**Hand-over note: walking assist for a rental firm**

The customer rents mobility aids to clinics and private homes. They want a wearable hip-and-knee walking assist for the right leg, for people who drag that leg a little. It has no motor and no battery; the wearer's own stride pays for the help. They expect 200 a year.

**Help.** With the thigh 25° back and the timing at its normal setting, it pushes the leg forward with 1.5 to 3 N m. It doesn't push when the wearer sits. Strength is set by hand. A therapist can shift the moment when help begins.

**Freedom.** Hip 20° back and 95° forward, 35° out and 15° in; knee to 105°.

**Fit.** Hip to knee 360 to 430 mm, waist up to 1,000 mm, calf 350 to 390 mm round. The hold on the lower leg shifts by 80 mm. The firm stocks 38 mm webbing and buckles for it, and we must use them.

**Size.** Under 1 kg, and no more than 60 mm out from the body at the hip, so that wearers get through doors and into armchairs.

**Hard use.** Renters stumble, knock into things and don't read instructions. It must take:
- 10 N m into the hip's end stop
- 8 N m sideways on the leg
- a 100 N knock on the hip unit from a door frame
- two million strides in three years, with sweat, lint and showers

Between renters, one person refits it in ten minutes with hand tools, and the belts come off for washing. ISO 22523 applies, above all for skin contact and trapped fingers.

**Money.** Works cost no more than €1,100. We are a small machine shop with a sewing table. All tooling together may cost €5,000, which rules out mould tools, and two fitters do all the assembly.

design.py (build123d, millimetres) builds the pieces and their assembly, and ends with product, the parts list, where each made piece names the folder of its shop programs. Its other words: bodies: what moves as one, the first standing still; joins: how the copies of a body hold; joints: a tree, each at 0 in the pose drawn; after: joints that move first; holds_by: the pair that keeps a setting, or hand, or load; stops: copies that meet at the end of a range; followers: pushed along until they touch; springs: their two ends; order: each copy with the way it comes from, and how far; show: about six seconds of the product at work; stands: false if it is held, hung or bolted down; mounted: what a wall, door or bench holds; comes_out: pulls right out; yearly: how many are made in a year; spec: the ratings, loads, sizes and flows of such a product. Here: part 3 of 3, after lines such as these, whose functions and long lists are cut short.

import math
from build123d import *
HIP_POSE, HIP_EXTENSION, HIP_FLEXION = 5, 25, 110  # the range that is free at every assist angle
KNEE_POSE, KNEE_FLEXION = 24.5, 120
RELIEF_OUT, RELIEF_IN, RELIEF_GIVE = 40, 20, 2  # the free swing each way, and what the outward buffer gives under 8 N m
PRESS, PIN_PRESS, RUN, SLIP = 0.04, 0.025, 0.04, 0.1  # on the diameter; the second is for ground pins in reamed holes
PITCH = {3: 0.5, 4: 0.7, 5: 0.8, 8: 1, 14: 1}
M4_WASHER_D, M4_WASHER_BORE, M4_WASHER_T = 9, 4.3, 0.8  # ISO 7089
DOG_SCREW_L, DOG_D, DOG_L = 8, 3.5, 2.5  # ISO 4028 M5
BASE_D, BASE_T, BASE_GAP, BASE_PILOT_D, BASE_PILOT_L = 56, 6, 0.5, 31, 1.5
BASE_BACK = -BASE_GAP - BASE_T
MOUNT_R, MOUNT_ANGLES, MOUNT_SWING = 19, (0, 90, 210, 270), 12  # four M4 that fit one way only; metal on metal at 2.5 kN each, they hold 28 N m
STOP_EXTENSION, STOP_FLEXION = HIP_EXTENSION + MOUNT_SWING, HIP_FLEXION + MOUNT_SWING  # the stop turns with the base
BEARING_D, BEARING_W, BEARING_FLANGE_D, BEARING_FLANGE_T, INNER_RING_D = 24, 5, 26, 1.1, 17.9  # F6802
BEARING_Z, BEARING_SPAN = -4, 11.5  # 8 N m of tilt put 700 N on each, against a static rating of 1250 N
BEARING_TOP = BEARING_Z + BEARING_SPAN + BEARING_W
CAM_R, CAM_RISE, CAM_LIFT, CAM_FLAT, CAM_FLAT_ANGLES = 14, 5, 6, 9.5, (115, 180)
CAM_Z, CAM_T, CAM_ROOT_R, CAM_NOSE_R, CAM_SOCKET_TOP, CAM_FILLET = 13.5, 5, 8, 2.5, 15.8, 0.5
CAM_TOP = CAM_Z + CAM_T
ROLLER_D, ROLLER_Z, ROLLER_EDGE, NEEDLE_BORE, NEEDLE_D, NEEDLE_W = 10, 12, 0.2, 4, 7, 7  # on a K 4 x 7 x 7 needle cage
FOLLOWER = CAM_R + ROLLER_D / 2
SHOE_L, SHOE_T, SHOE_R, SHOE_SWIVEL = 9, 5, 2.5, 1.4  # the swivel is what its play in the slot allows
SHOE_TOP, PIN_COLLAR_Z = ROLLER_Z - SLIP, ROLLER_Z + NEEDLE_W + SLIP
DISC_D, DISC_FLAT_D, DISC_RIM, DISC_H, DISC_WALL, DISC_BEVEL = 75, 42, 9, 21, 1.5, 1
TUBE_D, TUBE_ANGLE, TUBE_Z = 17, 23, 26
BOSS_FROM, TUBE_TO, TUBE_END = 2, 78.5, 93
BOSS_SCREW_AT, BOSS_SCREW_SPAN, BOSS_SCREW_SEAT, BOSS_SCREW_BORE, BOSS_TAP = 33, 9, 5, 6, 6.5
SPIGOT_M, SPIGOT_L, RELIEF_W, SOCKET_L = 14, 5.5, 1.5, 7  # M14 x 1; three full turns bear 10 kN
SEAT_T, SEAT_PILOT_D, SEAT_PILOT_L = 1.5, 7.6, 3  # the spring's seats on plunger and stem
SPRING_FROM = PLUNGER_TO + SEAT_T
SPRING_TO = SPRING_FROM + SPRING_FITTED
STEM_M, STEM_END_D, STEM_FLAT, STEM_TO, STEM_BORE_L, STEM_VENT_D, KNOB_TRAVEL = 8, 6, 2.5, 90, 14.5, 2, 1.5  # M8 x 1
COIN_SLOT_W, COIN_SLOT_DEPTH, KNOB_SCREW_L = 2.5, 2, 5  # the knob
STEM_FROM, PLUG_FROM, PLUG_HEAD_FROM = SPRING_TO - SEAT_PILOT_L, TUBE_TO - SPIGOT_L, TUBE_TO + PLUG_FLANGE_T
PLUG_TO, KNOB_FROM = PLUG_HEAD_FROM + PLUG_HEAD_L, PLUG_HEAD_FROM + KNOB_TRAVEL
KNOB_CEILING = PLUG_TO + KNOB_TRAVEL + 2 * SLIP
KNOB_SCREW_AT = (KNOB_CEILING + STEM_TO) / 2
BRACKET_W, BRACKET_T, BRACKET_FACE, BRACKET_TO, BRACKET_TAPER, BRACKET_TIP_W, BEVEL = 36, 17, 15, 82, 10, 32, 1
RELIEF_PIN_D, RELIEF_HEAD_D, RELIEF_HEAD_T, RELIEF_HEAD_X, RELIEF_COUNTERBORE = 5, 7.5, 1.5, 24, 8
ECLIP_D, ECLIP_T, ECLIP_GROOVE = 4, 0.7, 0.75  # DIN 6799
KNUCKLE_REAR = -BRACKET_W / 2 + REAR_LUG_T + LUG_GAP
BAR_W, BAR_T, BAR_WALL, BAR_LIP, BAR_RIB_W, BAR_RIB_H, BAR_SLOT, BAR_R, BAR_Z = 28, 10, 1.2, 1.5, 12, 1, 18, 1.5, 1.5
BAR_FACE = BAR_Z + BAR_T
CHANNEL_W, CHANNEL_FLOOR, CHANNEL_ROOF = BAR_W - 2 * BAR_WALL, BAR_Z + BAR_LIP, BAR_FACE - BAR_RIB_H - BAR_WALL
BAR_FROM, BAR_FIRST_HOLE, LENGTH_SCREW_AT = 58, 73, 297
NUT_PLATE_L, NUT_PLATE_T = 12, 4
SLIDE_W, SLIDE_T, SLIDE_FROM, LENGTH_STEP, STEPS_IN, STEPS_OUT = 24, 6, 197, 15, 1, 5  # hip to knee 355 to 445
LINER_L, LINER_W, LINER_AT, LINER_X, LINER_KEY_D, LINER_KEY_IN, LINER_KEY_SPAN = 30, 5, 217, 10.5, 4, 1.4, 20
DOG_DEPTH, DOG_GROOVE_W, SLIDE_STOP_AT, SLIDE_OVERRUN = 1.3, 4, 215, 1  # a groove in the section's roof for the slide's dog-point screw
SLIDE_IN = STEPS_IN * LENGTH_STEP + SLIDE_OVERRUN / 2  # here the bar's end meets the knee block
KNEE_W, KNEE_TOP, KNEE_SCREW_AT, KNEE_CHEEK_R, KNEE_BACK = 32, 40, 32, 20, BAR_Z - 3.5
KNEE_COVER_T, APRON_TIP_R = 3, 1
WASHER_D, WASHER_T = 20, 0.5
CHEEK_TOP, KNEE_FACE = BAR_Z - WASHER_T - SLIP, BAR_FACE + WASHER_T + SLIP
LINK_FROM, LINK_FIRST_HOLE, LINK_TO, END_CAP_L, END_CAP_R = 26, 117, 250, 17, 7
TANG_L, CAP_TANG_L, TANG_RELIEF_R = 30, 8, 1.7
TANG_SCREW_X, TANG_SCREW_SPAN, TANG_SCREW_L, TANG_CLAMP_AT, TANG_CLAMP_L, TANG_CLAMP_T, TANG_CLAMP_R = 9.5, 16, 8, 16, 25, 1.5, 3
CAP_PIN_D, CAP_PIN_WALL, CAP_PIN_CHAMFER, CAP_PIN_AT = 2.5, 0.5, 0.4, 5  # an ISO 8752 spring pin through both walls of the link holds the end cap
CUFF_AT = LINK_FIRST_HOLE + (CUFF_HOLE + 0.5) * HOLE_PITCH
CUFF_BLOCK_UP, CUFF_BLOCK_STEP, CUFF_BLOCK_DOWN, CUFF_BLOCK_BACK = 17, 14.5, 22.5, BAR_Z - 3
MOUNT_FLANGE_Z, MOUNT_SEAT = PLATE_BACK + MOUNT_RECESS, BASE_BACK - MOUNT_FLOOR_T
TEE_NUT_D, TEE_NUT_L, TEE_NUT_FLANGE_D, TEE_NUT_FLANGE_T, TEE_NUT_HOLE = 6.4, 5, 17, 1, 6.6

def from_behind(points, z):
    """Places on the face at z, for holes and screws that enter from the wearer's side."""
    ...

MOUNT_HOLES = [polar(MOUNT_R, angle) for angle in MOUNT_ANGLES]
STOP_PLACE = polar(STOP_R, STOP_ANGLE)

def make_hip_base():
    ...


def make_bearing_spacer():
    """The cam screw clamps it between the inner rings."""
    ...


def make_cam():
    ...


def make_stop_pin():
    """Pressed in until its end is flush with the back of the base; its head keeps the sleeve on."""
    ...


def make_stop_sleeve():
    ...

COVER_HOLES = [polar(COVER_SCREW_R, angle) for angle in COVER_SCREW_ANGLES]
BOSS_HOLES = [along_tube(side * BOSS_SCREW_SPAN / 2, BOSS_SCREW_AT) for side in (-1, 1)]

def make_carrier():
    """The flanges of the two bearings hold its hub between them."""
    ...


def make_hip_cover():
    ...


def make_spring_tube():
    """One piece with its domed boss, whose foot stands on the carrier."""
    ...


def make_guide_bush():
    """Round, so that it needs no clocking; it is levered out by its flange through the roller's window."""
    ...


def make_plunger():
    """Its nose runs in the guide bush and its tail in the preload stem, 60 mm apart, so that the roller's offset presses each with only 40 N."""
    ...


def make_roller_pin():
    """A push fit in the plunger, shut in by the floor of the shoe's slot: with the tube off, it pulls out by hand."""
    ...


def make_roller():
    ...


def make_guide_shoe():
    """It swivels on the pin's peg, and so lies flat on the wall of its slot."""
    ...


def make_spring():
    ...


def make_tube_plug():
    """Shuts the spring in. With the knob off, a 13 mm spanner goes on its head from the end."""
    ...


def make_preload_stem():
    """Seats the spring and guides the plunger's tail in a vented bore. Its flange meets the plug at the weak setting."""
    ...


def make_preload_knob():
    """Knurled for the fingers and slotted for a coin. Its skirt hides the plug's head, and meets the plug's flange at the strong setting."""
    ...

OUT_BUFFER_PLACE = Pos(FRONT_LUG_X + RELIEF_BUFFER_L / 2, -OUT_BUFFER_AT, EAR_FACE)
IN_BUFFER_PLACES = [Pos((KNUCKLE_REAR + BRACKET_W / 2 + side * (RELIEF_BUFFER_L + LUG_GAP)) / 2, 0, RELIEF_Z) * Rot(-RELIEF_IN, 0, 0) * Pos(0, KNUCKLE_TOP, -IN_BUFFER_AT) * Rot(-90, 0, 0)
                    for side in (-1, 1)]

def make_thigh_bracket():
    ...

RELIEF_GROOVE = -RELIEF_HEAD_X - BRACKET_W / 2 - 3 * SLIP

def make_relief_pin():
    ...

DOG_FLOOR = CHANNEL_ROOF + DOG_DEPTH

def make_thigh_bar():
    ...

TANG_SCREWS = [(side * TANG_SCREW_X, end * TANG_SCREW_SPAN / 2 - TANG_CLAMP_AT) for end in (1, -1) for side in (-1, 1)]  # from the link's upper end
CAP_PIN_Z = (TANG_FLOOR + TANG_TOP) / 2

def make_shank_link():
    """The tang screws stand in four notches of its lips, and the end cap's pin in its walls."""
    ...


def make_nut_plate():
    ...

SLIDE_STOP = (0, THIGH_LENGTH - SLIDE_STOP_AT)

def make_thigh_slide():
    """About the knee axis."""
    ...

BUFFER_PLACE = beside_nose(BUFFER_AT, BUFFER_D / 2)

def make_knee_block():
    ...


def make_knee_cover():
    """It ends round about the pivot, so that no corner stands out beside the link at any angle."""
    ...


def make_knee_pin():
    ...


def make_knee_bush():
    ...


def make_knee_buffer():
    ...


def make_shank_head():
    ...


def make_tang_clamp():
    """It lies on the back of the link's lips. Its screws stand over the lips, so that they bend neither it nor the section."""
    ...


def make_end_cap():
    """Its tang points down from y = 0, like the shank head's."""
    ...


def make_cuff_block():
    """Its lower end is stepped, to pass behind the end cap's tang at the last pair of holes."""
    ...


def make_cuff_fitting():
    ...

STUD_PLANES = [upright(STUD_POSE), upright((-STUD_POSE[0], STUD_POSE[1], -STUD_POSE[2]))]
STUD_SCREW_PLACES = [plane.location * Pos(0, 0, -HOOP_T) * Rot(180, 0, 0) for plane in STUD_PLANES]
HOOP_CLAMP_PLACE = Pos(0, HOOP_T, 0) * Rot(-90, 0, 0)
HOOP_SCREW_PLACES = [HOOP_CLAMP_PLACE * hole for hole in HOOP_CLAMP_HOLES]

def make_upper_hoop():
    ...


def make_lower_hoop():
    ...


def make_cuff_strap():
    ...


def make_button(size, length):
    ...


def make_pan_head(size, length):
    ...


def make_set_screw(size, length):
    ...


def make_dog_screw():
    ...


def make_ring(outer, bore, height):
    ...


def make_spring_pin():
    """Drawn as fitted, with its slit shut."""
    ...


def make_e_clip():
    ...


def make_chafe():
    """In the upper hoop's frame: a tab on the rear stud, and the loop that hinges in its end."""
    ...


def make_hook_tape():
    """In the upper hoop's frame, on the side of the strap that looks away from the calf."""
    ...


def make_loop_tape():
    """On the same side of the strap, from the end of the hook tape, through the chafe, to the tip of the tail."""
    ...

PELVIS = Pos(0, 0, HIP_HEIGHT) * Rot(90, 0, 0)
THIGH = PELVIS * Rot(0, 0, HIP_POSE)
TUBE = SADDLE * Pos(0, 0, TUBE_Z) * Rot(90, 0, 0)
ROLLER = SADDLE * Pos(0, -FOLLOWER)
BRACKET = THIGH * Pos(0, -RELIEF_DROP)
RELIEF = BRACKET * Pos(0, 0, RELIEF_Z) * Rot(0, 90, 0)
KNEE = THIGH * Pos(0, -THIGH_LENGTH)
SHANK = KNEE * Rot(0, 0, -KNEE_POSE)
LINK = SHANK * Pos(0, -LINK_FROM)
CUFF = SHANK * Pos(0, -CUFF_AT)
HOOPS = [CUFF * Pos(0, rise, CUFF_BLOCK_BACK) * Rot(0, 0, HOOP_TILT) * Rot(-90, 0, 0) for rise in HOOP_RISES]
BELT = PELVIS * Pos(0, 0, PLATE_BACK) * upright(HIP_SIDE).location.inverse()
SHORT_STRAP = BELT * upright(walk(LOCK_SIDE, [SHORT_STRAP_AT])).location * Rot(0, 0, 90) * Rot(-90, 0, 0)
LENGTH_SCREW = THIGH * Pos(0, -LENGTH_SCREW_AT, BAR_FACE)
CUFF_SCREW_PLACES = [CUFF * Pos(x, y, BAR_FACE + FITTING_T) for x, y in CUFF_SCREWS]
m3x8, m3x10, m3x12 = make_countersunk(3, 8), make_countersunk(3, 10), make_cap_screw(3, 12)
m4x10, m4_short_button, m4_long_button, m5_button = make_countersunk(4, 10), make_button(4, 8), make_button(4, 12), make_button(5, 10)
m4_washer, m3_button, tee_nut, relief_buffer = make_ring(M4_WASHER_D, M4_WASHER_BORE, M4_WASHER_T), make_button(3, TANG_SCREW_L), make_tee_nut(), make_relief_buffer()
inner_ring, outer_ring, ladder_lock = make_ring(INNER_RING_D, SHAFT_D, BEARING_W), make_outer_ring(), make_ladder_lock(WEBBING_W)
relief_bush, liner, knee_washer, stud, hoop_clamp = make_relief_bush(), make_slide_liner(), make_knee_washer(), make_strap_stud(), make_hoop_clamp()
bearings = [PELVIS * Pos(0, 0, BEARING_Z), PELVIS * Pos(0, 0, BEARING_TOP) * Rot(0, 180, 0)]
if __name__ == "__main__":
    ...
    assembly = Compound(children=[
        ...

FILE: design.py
        *[PELVIS * place * m4_washer for place in from_behind(MOUNT_HOLES, MOUNT_SEAT)],  # Mount washer
        *[PELVIS * place * m4_short_button for place in from_behind(MOUNT_HOLES, MOUNT_SEAT - M4_WASHER_T)],  # Mount screw
        PELVIS * make_hip_base(),  # Hip base-1
        PELVIS * Pos(*STOP_PLACE) * make_stop_pin(),  # Stop pin-1
        PELVIS * Pos(*STOP_PLACE, -BASE_GAP) * make_stop_sleeve(),  # Stop sleeve-1
        *[place * inner_ring for place in bearings],  # Bearing inner ring
        *[place * outer_ring for place in bearings],  # Bearing outer ring
        PELVIS * Pos(0, 0, BEARING_Z + BEARING_W) * make_bearing_spacer(),  # Bearing spacer-1
        PELVIS * make_cam(),  # Cam-1
        PELVIS * Pos(0, 0, CAM_TOP) * m4x10,  # Cam screw-1
        THIGH * make_carrier(),  # Carrier-1
        THIGH * make_hip_cover(),  # Hip cover-1
        *[THIGH * place * m3x8 for place in from_behind(COVER_HOLES, 0)],  # Cover screw
        TUBE * make_spring_tube(),  # Spring tube-1
        *[THIGH * place * m3x12 for place in from_behind(BOSS_HOLES, BOSS_SCREW_SEAT)],  # Boss screw
        TUBE * make_guide_bush(),  # Guide bush-1
        TUBE * make_plunger(),  # Plunger-1
        ROLLER * make_roller_pin(),  # Roller pin-1
        ROLLER * Pos(0, 0, ROLLER_Z) * make_ring(NEEDLE_D, NEEDLE_BORE + RUN, NEEDLE_W),  # Needle cage-1
        ROLLER * Pos(0, 0, ROLLER_Z) * make_roller(),  # Roller-1
        ROLLER * Pos(0, 0, SHOE_TOP - SHOE_T) * make_guide_shoe(),  # Guide shoe-1
        TUBE * Pos(0, 0, SPRING_FROM) * make_spring(),  # Spring-1
        TUBE * make_tube_plug(),  # Tube plug-1
        TUBE * make_preload_knob(),  # Preload knob-1
        TUBE * make_preload_stem(),  # Preload stem-1
        TUBE * Pos(0, -STEM_FLAT - KNOB_SCREW_L, KNOB_SCREW_AT) * Rot(90, 0, 0) * make_set_screw(3, KNOB_SCREW_L),  # Stem screw-1
        BRACKET * make_thigh_bracket(),  # Thigh bracket-1
        *[BRACKET * place * relief_buffer for place in (OUT_BUFFER_PLACE, *IN_BUFFER_PLACES)],  # Relief buffer
        RELIEF * Pos(0, 0, BRACKET_W / 2) * relief_bush,  # Relief bush-1
        RELIEF * Pos(0, 0, KNUCKLE_REAR) * Rot(180, 0, 0) * relief_bush,  # Relief bush-2
        RELIEF * Pos(0, 0, RELIEF_HEAD_X) * make_relief_pin(),  # Relief pin-1
        RELIEF * Pos(0, 0, RELIEF_HEAD_X + RELIEF_GROOVE - ECLIP_T) * make_e_clip(),  # E-clip-1
        THIGH * Pos(0, -BAR_FROM) * make_thigh_bar(),  # Thigh bar-1
        THIGH * Pos(0, -BAR_FIRST_HOLE, CHANNEL_ROOF - NUT_PLATE_T) * make_nut_plate(),  # Nut plate-1
        THIGH * Pos(0, -BAR_FIRST_HOLE, BRACKET_FACE) * make_button(4, 10),  # Bracket screw-1
        LENGTH_SCREW * make_pan_head(4, 8),  # Length screw-1
        KNEE * make_thigh_slide(),  # Thigh slide-1
        *[THIGH * Pos(side * LINER_X, -LINER_AT, CHANNEL_ROOF - (SLIDE_T + LINER_W) / 2) * Rot(0, 0, 90 - side * 90) * liner for side in (-1, 1)],  # Slide liner
        KNEE * from_behind([SLIDE_STOP], DOG_FLOOR - 2 * SLIP - DOG_SCREW_L)[0] * make_dog_screw(),  # Slide stop screw-1
        KNEE * make_knee_block(),  # Knee block-1
        KNEE * make_knee_cover(),  # Knee cover-1
        KNEE * make_knee_pin(),  # Knee pin-1
        KNEE * Pos(*BUFFER_PLACE, CHEEK_TOP) * make_knee_buffer(),  # Knee buffer-1
        *[KNEE * Pos(0, 0, z) * knee_washer for z in (CHEEK_TOP, KNEE_FACE - WASHER_T)],  # Knee washer
        KNEE * Pos(0, 0, KNEE_FACE + KNEE_COVER_T) * m4x10,  # Pivot screw-1
        KNEE * Pos(0, KNEE_SCREW_AT, KNEE_FACE + KNEE_COVER_T) * m4_long_button,  # Knee screw-1
        SHANK * make_shank_head(),  # Shank head-1
        SHANK * Pos(0, 0, BAR_Z) * make_knee_bush(),  # Knee bush-1
        LINK * make_shank_link(),  # Shank link-1

        LINK * Pos(0, 0, BAR_Z - TANG_CLAMP_T) * make_tang_clamp(),  # Tang clamp-1
        *[LINK * place * m3_button for place in from_behind(TANG_SCREWS, BAR_Z - TANG_CLAMP_T)],  # Tang screw
        SHANK * Pos(0, -LINK_TO) * Rot(0, 0, 180) * make_end_cap(),  # End cap-1
        SHANK * Pos(-BAR_W / 2, CAP_PIN_AT - LINK_TO, CAP_PIN_Z) * Rot(0, 90, 0) * make_spring_pin(),  # End cap pin-1
        CUFF * Pos(0, 0, BAR_FACE) * make_cuff_fitting(),  # Cuff fitting-1
        *[place * m4_long_button for place in CUFF_SCREW_PLACES],  # Cuff screw
        CUFF * make_cuff_block(),  # Cuff block-1
        HOOPS[0] * make_upper_hoop(),  # Upper hoop-1
        HOOPS[1] * make_lower_hoop(),  # Lower hoop-1
        *[at * HOOP_CLAMP_PLACE * hoop_clamp for at in HOOPS],  # Hoop clamp
        *[at * place * m3x10 for at in HOOPS for place in HOOP_SCREW_PLACES],  # Hoop screw
        *[HOOPS[0] * plane.location * stud for plane in STUD_PLANES],  # Strap stud
        *[HOOPS[0] * place * m3x8 for place in STUD_SCREW_PLACES],  # Stud screw
        HOOPS[0] * make_cuff_strap(),  # Cuff strap-1
        HOOPS[0] * make_chafe(),  # Strap chafe-1
        HOOPS[0] * make_hook_tape(),  # Hook tape-1
        HOOPS[0] * make_loop_tape(),  # Loop tape-1
    ])


# ---------------------------------------------------------------- the product


def at(frame, x=0, y=0, z=0):
    return list((frame * Pos(x, y, z)).position)


def way(frame, x=0, y=0, z=0):
    return list((frame * Pos(x, y, z)).position - frame.position)


def copies(name, count):
    return [f"{name}-{k + 1}" for k in range(count)]


def thread(male, size, z0, z1):
    return {"male": male, "d": size, "pitch": PITCH[size], "from": [0, 0, z0], "to": [0, 0, z1]}


def made(name, material, finish, **more):
    return {name: {"folder": name.lower().replace(" ", "_"), "material": material, "finish": finish, **more}}


def put(names, frame=None, x=0, y=0, z=0, **more):
    """A step of assembly: the copies come in from x, y, z away, in that frame."""
    step = {"put": [names] if isinstance(names, str) else names, **more}
    return step | {"from": list(Vector(way(frame, x, y, z)).normalized()), "travel": math.hypot(x, y, z)} if frame else step


ALUMINIUM, SECTION, SHEET, STAINLESS, ACETAL = "aluminium 6061-T6", "aluminium 6063-T6", "aluminium 5052-H32", "stainless steel 303", "acetal (POM)"
SATIN, POLISHED, WEBBING, NAVY, BLACK, WHITE = "aluminium", "polished aluminium", "#777877 fabric", "#232250 fabric", "black fabric", "white plastic"
OUTWARD, ALONG_TUBE = way(PELVIS, z=1), way(TUBE, z=1)
KNOB_TURN, SLIDE_OUT = 360 * KNOB_TRAVEL / PITCH[STEM_M], STEPS_OUT * LENGTH_STEP + SLIDE_OVERRUN
CUFF_SCREWS_OUT = {"upper cuff screw": 18 * 360, "lower cuff screw": 18 * 360}

product = {
    "name": "Unpowered one-leg walking assist",
    "yearly": 200,
    "pieces": {
        **made("Hip belt", "fabric", WEBBING),
        **made("Waist belt", "fabric", WEBBING),
        **made("Right pull strap", "fabric", WEBBING),
        **made("Left pull strap", "fabric", WEBBING),
        **made("Short strap", "fabric", WEBBING),
        **made("Right hip pad", "fabric", NAVY),
        **made("Left hip pad", "fabric", NAVY),
        **made("Hip cushion", "foam", "black foam"),
        **made("Rear pad", "fabric", BLACK),
        **made("Front pad", "fabric", BLACK),
        **made("Lower band", "PP", "#80807c plastic"),
        **made("Upper band", "PP", "#80807c plastic"),
        **made("Hanger", SHEET, SATIN),
        **made("Hip plate", ALUMINIUM, SATIN),
        **made("Hip base", ALUMINIUM, SATIN),
        **made("Mount hub", ALUMINIUM, SATIN),
        **made("Bearing spacer", ALUMINIUM, SATIN),
        **made("Stop pin", STAINLESS, "stainless steel"),
        **made("Stop sleeve", "TPU", "black rubber"),
        **made("Cam", "tool steel O1", "blackened steel"),
        **made("Carrier", ALUMINIUM, SATIN),
        **made("Hip cover", ALUMINIUM, SATIN),
        **made("Guide bush", ACETAL, WHITE),
        **made("Plunger", STAINLESS, "stainless steel"),
        **made("Roller pin", "tool steel O1", "steel"),
        **made("Roller", "bearing steel 100Cr6", "steel"),
        **made("Guide shoe", ACETAL, WHITE),
        **made("Spring tube", ALUMINIUM, SATIN, threads=[thread(False, SPIGOT_M, TUBE_TO, TUBE_TO - SOCKET_L)]),
        **made("Spring", "spring steel", "blackened steel"),
        **made("Tube plug", ALUMINIUM, SATIN, threads=[thread(True, SPIGOT_M, PLUG_FROM, TUBE_TO - RELIEF_W), thread(False, STEM_M, PLUG_TO, PLUG_FROM)]),
        **made("Preload stem", "phosphor bronze", "bronze", threads=[thread(True, STEM_M, KNOB_CEILING - SLIP, SPRING_TO + SEAT_T + RELIEF_W)]),
        **made("Preload knob", ALUMINIUM, SATIN),
        **made("Thigh bracket", ALUMINIUM, SATIN),
        **made("Relief bush", ACETAL, "black plastic"),
        **made("Relief pin", STAINLESS, "stainless steel"),
        **made("Relief buffer", "rubber NBR", "black rubber"),
        **made("Thigh bar", SECTION, SATIN),
        **made("Nut plate", "stainless steel 304", "stainless steel"),
        **made("Thigh slide", ALUMINIUM, SATIN),
        **made("Slide liner", ACETAL, WHITE),
        **made("Knee block", ALUMINIUM, SATIN),
        **made("Knee cover", ALUMINIUM, POLISHED),
        **made("Knee pin", STAINLESS, "stainless steel"),
        **made("Knee buffer", "TPU", "black rubber"),
        **made("Knee washer", ACETAL, WHITE),
        **made("Knee bush", "phosphor bronze", "bronze"),
        **made("Shank head", ALUMINIUM, POLISHED),
        **made("Shank link", SECTION, SATIN),
        **made("Tang clamp", SHEET, SATIN),
        **made("End cap", ALUMINIUM, POLISHED),
        **made("Cuff fitting", ACETAL, "black plastic"),
        **made("Cuff block", ALUMINIUM, SATIN),
        **made("Upper hoop", ACETAL, WHITE),
        **made("Lower hoop", ACETAL, WHITE),
        **made("Hoop clamp", SHEET, SATIN),
        **made("Strap stud", STAINLESS, "stainless steel"),
        **made("Cuff strap", "fabric", BLACK),
        "Ladder lock": {"bought": "ladder lock for 38 mm webbing", "material": ACETAL, "finish": "#6a6b6a plastic", "grams": 4},
        "Strap adjuster": {"bought": "ladder lock for 20 mm webbing", "material": ACETAL, "finish": "#8a8b8a plastic", "grams": 3},
        "Buckle socket": {"bought": "side-release buckle for 38 mm webbing", "material": ACETAL, "finish": "#3a3b3a plastic", "grams": 9},
        "Buckle plug": {"bought": "side-release buckle for 38 mm webbing", "material": ACETAL, "finish": "#3a3b3a plastic", "grams": 5},
        "Tee nut": {"bought": "three-hole tee nut M5 x 5", "material": "stainless steel 304", "finish": "stainless steel", "grams": 2.1, "threads": [thread(False, 5, TEE_NUT_L, -TEE_NUT_FLANGE_T)]},
        "Strap chafe": {"bought": "riveting chafe with loop for 20 mm webbing", "material": "PA6", "finish": "black plastic", "grams": 2},
        "Hook tape": {"bought": "sew-on hook tape 20 mm", "material": "fabric", "finish": BLACK, "grams": 0.5},
        "Loop tape": {"bought": "sew-on loop tape 20 mm", "material": "fabric", "finish": BLACK, "grams": 1.3},
        **{name: {"bought": "flanged ball bearing F6802ZZ 15 x 24 x 5", "material": "bearing steel 100Cr6", "finish": "steel", "grams": grams}
           for name, grams in (("Bearing inner ring", 2.7), ("Bearing outer ring", 5.3))},
        "Needle cage": {"bought": "needle roller and cage assembly K 4x7x7", "material": "bearing steel 100Cr6", "finish": "steel", "grams": 0.5},
        "E-clip": {"bought": "DIN6799 4"},
        "End cap pin": {"bought": "slotted spring pin ISO 8752 2.5 x 28", "material": "stainless spring steel 301", "finish": "stainless steel", "grams": 0.7},
        "Slide stop screw": {"bought": "dog-point set screw ISO 4028 M5x8", "material": "stainless steel 304", "finish": "stainless steel", "grams": 0.8, "threads": [thread(True, 5, 0, DOG_L - DOG_SCREW_L)]},
        "Length screw": {"bought": "ISO7045 M4x8", "finish": "blackened steel"},
        # The mount, band, length, slide stop and cuff screws have a nylon patch, for setting again and again.
        # All other screws and the tube plug get thread locker. The tang screws are tightened to 0.8 N m, about 1.3 kN each.
        **{name: {"bought": size, "finish": "stainless steel"} for name, size in {
            "Band screw": "ISO7380 M5x10", "Mount screw": "ISO7380 M4x8", "Mount washer": "ISO7089 M4", "Cam screw": "ISO10642 M4x10",
            "Cover screw": "ISO10642 M3x8", "Boss screw": "ISO4762 M3x12", "Bracket screw": "ISO7380 M4x10", "Pivot screw": "ISO10642 M4x10",
            "Knee screw": "ISO7380 M4x12", "Tang screw": "ISO7380 M3x8", "Cuff screw": "ISO7380 M4x12",
            "Hoop screw": "ISO10642 M3x10", "Stud screw": "ISO10642 M3x8", "Stem screw": "ISO4026 M3x5"}.items()},
    },
    "bodies": {
        "pelvis": ["Hip plate-1"],
        "hip base": ["Hip base-1", "Stop pin-1", "Stop sleeve-1", "Bearing spacer-1", "Cam-1", "Cam screw-1",
                     *copies("Bearing inner ring", 2), *copies("Mount screw", 4), *copies("Mount washer", 4)],
        "hip case": ["Carrier-1", "Hip cover-1", "Guide bush-1", "Spring tube-1", "Tube plug-1", "Spring-1", "Relief pin-1", "E-clip-1",
                     *copies("Bearing outer ring", 2), *copies("Cover screw", 3), *copies("Boss screw", 2)],
        "follower": ["Plunger-1", "Roller pin-1"],
        "shoe": ["Guide shoe-1"],
        "roller": ["Roller-1", "Needle cage-1"],
        "knob": ["Preload stem-1", "Preload knob-1", "Stem screw-1"],
        "thigh": ["Thigh bracket-1", "Thigh bar-1", "Nut plate-1", "Bracket screw-1", *copies("Relief bush", 2), *copies("Relief buffer", 3)],
        "length screw": ["Length screw-1"],
        "lower thigh": ["Thigh slide-1", "Knee block-1", "Knee cover-1", "Knee pin-1", "Knee buffer-1", "Pivot screw-1", "Knee screw-1",
                        "Slide stop screw-1", *copies("Slide liner", 2), *copies("Knee washer", 2)],
        "shank": ["Shank head-1", "Knee bush-1", "Shank link-1", "Tang clamp-1", "End cap-1", "End cap pin-1", *copies("Tang screw", 4)],
        "upper cuff screw": ["Cuff screw-1"],
        "lower cuff screw": ["Cuff screw-2"],
        "cuff": ["Cuff block-1", "Cuff fitting-1", "Upper hoop-1", "Lower hoop-1", "Cuff strap-1", "Strap chafe-1", "Hook tape-1", "Loop tape-1",
                 *copies("Hoop clamp", 2), *copies("Hoop screw", 4), *copies("Stud screw", 2), *copies("Strap stud", 2)],
    },
    "joins": [
        *[[pad, belt, "sew"] for pad in ("Right hip pad-1", "Left hip pad-1", "Rear pad-1", "Front pad-1") for belt in ("Hip belt-1", "Waist belt-1")],
        ["Hip belt-1", "Waist belt-1", "sew"],
        ["Hip cushion-1", "Right hip pad-1", "sew"],
        ["Short strap-1", "Hip belt-1", "sew"],
        ["Right pull strap-1", "Ladder lock-1", "tie"],
        ["Left pull strap-1", "Ladder lock-2", "tie"],
        *[[lock, "Waist belt-1", "sew"] for lock in copies("Ladder lock", 2)],
        ["Buckle socket-1", "Right pull strap-1", "sew"],
        ["Buckle plug-1", "Left pull strap-1", "sew"],
        ["Strap adjuster-1", "Short strap-1", "sew"],
        ["Mount hub-1", "Hip plate-1", "press"],
        ["Stop pin-1", "Hip base-1", "press"],
        ["Stop sleeve-1", "Stop pin-1", "press"],
        *[[ring, "Carrier-1", "press"] for ring in copies("Bearing outer ring", 2)],
        ["Guide bush-1", "Spring tube-1", "press"],
        *[[bush, "Thigh bracket-1", "press"] for bush in copies("Relief bush", 2)],
        *[[buffer, "Thigh bracket-1", "glue"] for buffer in copies("Relief buffer", 3)],
        *[[liner, "Thigh slide-1", "press"] for liner in copies("Slide liner", 2)],
        ["Knee pin-1", "Knee block-1", "press"],
        ["Knee buffer-1", "Knee block-1", "press"],
        ["Knee bush-1", "Shank head-1", "press"],
        *[["End cap pin-1", piece, "press"] for piece in ("End cap-1", "Shank link-1")],
        *[[tape, "Cuff strap-1", "sew"] for tape in ("Hook tape-1", "Loop tape-1")],
    ],
    "joints": [
        {"name": "assist angle", "type": "hinge", "on": "pelvis", "moves": "hip base", "at": at(PELVIS, z=BASE_BACK), "axis": OUTWARD,
         "range": [-MOUNT_SWING, MOUNT_SWING], "holds_by": ["Mount washer-1", "Mount hub-1"]},
        {"name": "hip", "type": "hinge", "on": "hip base", "moves": "hip case", "at": at(PELVIS, z=(BEARING_Z + BEARING_TOP) / 2), "axis": OUTWARD,
         "range": [-STOP_EXTENSION - HIP_POSE, STOP_FLEXION - HIP_POSE], "holds_by": "load"},
        {"name": "follower", "type": "slide", "on": "hip case", "moves": "follower", "at": at(TUBE, z=FOLLOWER), "axis": ALONG_TUBE, "range": [0, CAM_LIFT]},
        {"name": "roller", "type": "hinge", "on": "follower", "moves": "roller", "at": at(ROLLER, z=CAM_Z + CAM_T / 2), "axis": OUTWARD},
        {"name": "shoe", "type": "hinge", "on": "follower", "moves": "shoe", "at": at(ROLLER, z=SHOE_TOP - SHOE_T / 2), "axis": OUTWARD, "range": [-SHOE_SWIVEL, SHOE_SWIVEL]},
        # The spring always loads the stem's thread, whose friction is three times what its lead of 2.5 degrees asks.
        {"name": "assist setting", "type": "screw", "on": "hip case", "moves": "knob", "at": at(TUBE, z=PLUG_FROM), "axis": ALONG_TUBE, "pitch": PITCH[STEM_M],
         "range": [-KNOB_TURN, KNOB_TURN], "holds_by": ["Preload stem-1", "Tube plug-1"]},
        {"name": "relief", "type": "hinge", "on": "hip case", "moves": "thigh", "at": at(RELIEF), "axis": way(RELIEF, z=1), "range": [-RELIEF_OUT, RELIEF_IN], "holds_by": "load"},
        {"name": "length screw", "type": "screw", "on": "lower thigh", "moves": "length screw", "at": at(LENGTH_SCREW), "axis": OUTWARD, "pitch": PITCH[4], "range": [0, 12 * 360], "comes_out": True},
        # The screw locks the slide only at its seven holes, from -15 to 75
        {"name": "thigh length", "type": "slide", "on": "thigh", "moves": "lower thigh", "at": at(THIGH, y=-LENGTH_SCREW_AT, z=CHANNEL_ROOF - SLIDE_T / 2), "axis": way(THIGH, y=-1),
         "range": [-SLIDE_IN, SLIDE_OUT], "after": {"length screw": 12 * 360}, "holds_by": ["Length screw-1", "Thigh slide-1"]},
        {"name": "knee", "type": "hinge", "on": "lower thigh", "moves": "shank", "at": at(KNEE, z=BAR_Z + BAR_T / 2), "axis": way(KNEE, z=-1),
         "range": [-KNEE_POSE, KNEE_FLEXION - KNEE_POSE], "holds_by": "load"},
        *[{"name": name, "type": "screw", "on": "cuff", "moves": name, "at": at(place), "axis": OUTWARD, "pitch": PITCH[4], "range": [0, turns], "comes_out": True}
          for (name, turns), place in zip(CUFF_SCREWS_OUT.items(), CUFF_SCREW_PLACES)],
        # The block runs from tang to cap, but locks only at the six pairs of holes, from -40 to 60, and the fitting comes off with the screws
        {"name": "cuff height", "type": "slide", "on": "shank", "moves": "cuff", "at": at(CUFF, z=CHANNEL_ROOF - SLIDE_T / 2), "axis": way(SHANK, y=-1),
         "range": [LINK_FROM + TANG_L + CUFF_BLOCK_UP - CUFF_AT, LINK_TO - CUFF_BLOCK_DOWN - CUFF_AT], "after": CUFF_SCREWS_OUT, "holds_by": ["Cuff screw-1", "Cuff block-1"]},
    ],
    "stops": [
        *[{"joint": "assist angle", "at": side * MOUNT_SWING, "between": ["Mount screw-1", "Mount hub-1"]} for side in (-1, 1)],
        {"joint": "hip", "at": -STOP_EXTENSION - HIP_POSE, "between": ["Carrier-1", "Stop sleeve-1"]},
        {"joint": "hip", "at": STOP_FLEXION - HIP_POSE, "between": ["Carrier-1", "Stop sleeve-1"]},
        {"joint": "relief", "at": -RELIEF_OUT, "between": ["Relief buffer-1", "Carrier-1"]},
        {"joint": "relief", "at": RELIEF_IN, "between": ["Relief buffer-2", "Carrier-1"]},
        {"joint": "assist setting", "at": -KNOB_TURN, "between": ["Preload knob-1", "Tube plug-1"]},
        {"joint": "assist setting", "at": KNOB_TURN, "between": ["Preload stem-1", "Tube plug-1"]},
        {"joint": "thigh length", "at": -SLIDE_IN, "between": ["Knee block-1", "Thigh bar-1"]},
        {"joint": "thigh length", "at": SLIDE_OUT, "between": ["Slide stop screw-1", "Thigh bar-1"]},
        {"joint": "knee", "at": -KNEE_POSE, "between": ["Shank head-1", "Knee buffer-1"]},
        {"joint": "knee", "at": KNEE_FLEXION - KNEE_POSE, "between": ["Shank head-1", "Knee block-1"]},
    ],
    "followers": [{"joint": "follower", "between": ["Roller-1", "Cam-1"], "toward": -1}],
    "springs": [{"copy": "Spring-1", "from": ["follower", at(TUBE, z=SPRING_FROM)], "to": ["knob", at(TUBE, z=SPRING_TO)]}],
    "order": [
        put("Hip base-1"),
        {"group": "stop", "steps": [put("Stop pin-1"), put("Stop sleeve-1", PELVIS, z=-20)]},
        put("@stop", PELVIS, z=20),
        {"group": "carrier", "steps": [put("Carrier-1"), put(["Bearing outer ring-1", "Bearing inner ring-1"], PELVIS, z=-10)]},
        put("@carrier", PELVIS, z=25),
        put("Bearing spacer-1", PELVIS, z=20),
        put(["Bearing outer ring-2", "Bearing inner ring-2"], PELVIS, z=15),
        put("Cam-1", PELVIS, z=15),
        put("Cam screw-1", PELVIS, z=20),
        {"group": "follower", "steps": [
            put("Roller pin-1"),
            put("Needle cage-1", PELVIS, z=-15),
            put("Roller-1", PELVIS, z=-15),
            put("Guide shoe-1", PELVIS, z=-10)]},
        {"group": "tube", "steps": [
            put("Spring tube-1"),
            put("Guide bush-1", TUBE, z=80),
            put("Plunger-1", TUBE, z=80),
            put("@follower", PELVIS, z=-25)]},
        put("@tube", PELVIS, z=25),
        put(copies("Boss screw", 2), PELVIS, z=-25),
        put("Spring-1", TUBE, z=60),
        {"group": "plug", "steps": [put("Tube plug-1"), put("Preload stem-1", TUBE, z=-20)]},
        put("@plug", TUBE, z=20),
        put("Preload knob-1", TUBE, z=15),
        put("Stem screw-1", PELVIS, z=-10),
        put("Hip cover-1", PELVIS, z=40),
        put(copies("Cover screw", 3), PELVIS, z=-20),
        {"group": "thigh", "steps": [
            put("Thigh bracket-1"),
            put("Relief bush-1", RELIEF, z=25),
            put("Relief bush-2", RELIEF, z=-20),
            put("Relief buffer-1", BRACKET, z=15),
            put(["Relief buffer-2", "Relief buffer-3"], BRACKET * IN_BUFFER_PLACES[0], z=10),
            put("Thigh bar-1", THIGH, y=-30),
            put("Nut plate-1", THIGH, y=-260),
            put("Bracket screw-1", THIGH, z=15)]},
        put("@thigh", THIGH, y=-30),
        put("Relief pin-1", RELIEF, z=55),
        put("E-clip-1", RELIEF, x=-12),
        {"group": "cuff", "steps": [
            put("Cuff block-1"),
            put(["Upper hoop-1", "Lower hoop-1"], CUFF, z=-15),
            put(copies("Hoop clamp", 2), CUFF, z=-15),
            put(copies("Hoop screw", 4), CUFF, z=-15),
            *[put(screw, HOOPS[0] * place, z=10) for screw, place in zip(copies("Stud screw", 2), STUD_SCREW_PLACES)],
            put("Strap chafe-1", HOOPS[0] * STUD_PLANES[1].location, z=10),
            put("Cuff strap-1", in_place="threaded"),
            put("Hook tape-1", HOOPS[0], z=25),
            put("Loop tape-1", in_place="threaded"),
            *[put(stud, HOOPS[0] * plane.location, z=10) for stud, plane in zip(copies("Strap stud", 2), STUD_PLANES)]]},
        {"group": "shank", "steps": [
            put("Shank head-1"),
            put("Knee bush-1", SHANK, z=15),
            put("Shank link-1", SHANK, y=-40),
            put("Tang clamp-1", SHANK, z=-10),
            put(copies("Tang screw", 4), SHANK, z=-15),
            put("@cuff", SHANK, y=-130),
            put("Cuff fitting-1", SHANK, z=10),
            put(copies("Cuff screw", 2), SHANK, z=20),
            put("End cap-1", SHANK, y=-15),
            put("End cap pin-1", SHANK, x=-35)]},
        {"group": "lower leg", "steps": [
            put("Knee block-1"),
            put("Knee pin-1", KNEE, z=-20),
            put("Knee buffer-1", KNEE, z=15),
            put("Knee washer-1", KNEE, z=15),
            put("@shank", KNEE, z=15),
            put("Knee washer-2", KNEE, z=10),
            put("Knee cover-1", KNEE, z=10),
            put("Pivot screw-1", KNEE, z=15),
            put("Thigh slide-1", KNEE, y=25),
            put("Knee screw-1", KNEE, z=20),
            put(copies("Slide liner", 2), KNEE, z=-10)]},
        put("@lower leg", THIGH, y=-130),
        put("Length screw-1", THIGH, z=15),
        put("Slide stop screw-1", THIGH, z=-15),
        {"group": "plate", "steps": [put("Hip plate-1"), put("Mount hub-1", PELVIS, z=-10)]},
        put("@plate", PELVIS, z=-10),
        put(copies("Mount washer", 4), PELVIS, z=-10),
        put(copies("Mount screw", 4), PELVIS, z=-15),
        {"group": "belts", "steps": [  # sewn flat, and only then curved round the wearer
            put("Right hip pad-1"),
            put("Hip belt-1", BELT, z=-160),
            put("Waist belt-1", BELT, z=50),
            put(copies("Tee nut", 2), PELVIS, z=-15),
            put("Hip cushion-1", PELVIS, z=-15),
            put("Left hip pad-1", BELT, y=-30),
            put(["Rear pad-1", "Front pad-1"], PELVIS, z=20),
            put(copies("Ladder lock", 2), along="Waist belt-1"),
            put("Right pull strap-1", in_place="threaded"),
            put("Left pull strap-1", in_place="threaded"),
            put(["Buckle socket-1", "Buckle plug-1"], along="Right pull strap-1"),
            put("Short strap-1", SHORT_STRAP, y=-15),
            put("Strap adjuster-1", along="Short strap-1")]},
        put("@belts", PELVIS, z=-25),
        put("Hanger-1", PELVIS, z=15),
        put(["Lower band-1", "Upper band-1"], PELVIS, z=40),
        put(copies("Band screw", 2), PELVIS, z=15),
    ],
    "show": [
        {"move": {"hip": -HIP_EXTENSION - HIP_POSE, "knee": -15}, "seconds": 0.9},
        {"move": {"hip": 10, "knee": 45, "relief": -4}, "seconds": 0.5},
        {"move": {"hip": 25, "knee": -20, "relief": 0}, "seconds": 0.5},
        {"move": {"hip": -HIP_EXTENSION - HIP_POSE, "knee": -15}, "seconds": 0.9},
        {"move": {"hip": 10, "knee": 45, "relief": -4}, "seconds": 0.5},
        {"move": {"hip": 0, "knee": -15, "relief": -35}, "seconds": 1},
        {"move": {"hip": 80, "knee": 70, "relief": -12}, "seconds": 1.1},
        {"move": {"hip": 0, "knee": 0, "relief": 0}, "seconds": 1.1},
    ],
    "stands": False,
    "mounted": ["Hip belt-1", "Waist belt-1"],
    "spec": {
        "grams": 960,
        "work": [{"drive": "hip", "by": "foot", "out": "follower", "travel": CAM_LIFT, "newtons": 215}],  # the wearer's stride charges the spring
        "loads": [  # a stumble into the hip's stop, the leg forced sideways into a buffer with 16 N at the cuff, and knocks against a door frame
            {"joint": "hip", "newton_metres": 10},
            {"joint": "relief", "newton_metres": 8},
            {"on": "Spring tube-1", "newtons": 100, "way": way(PELVIS, z=-1), "at": at(TUBE, y=TUBE_D / 2, z=TUBE_TO)},
            {"on": "Hip cover-1", "newtons": 100, "way": way(PELVIS, z=-1), "at": at(THIGH, y=DISC_FLAT_D / 4, z=DISC_H)}],
    },
}
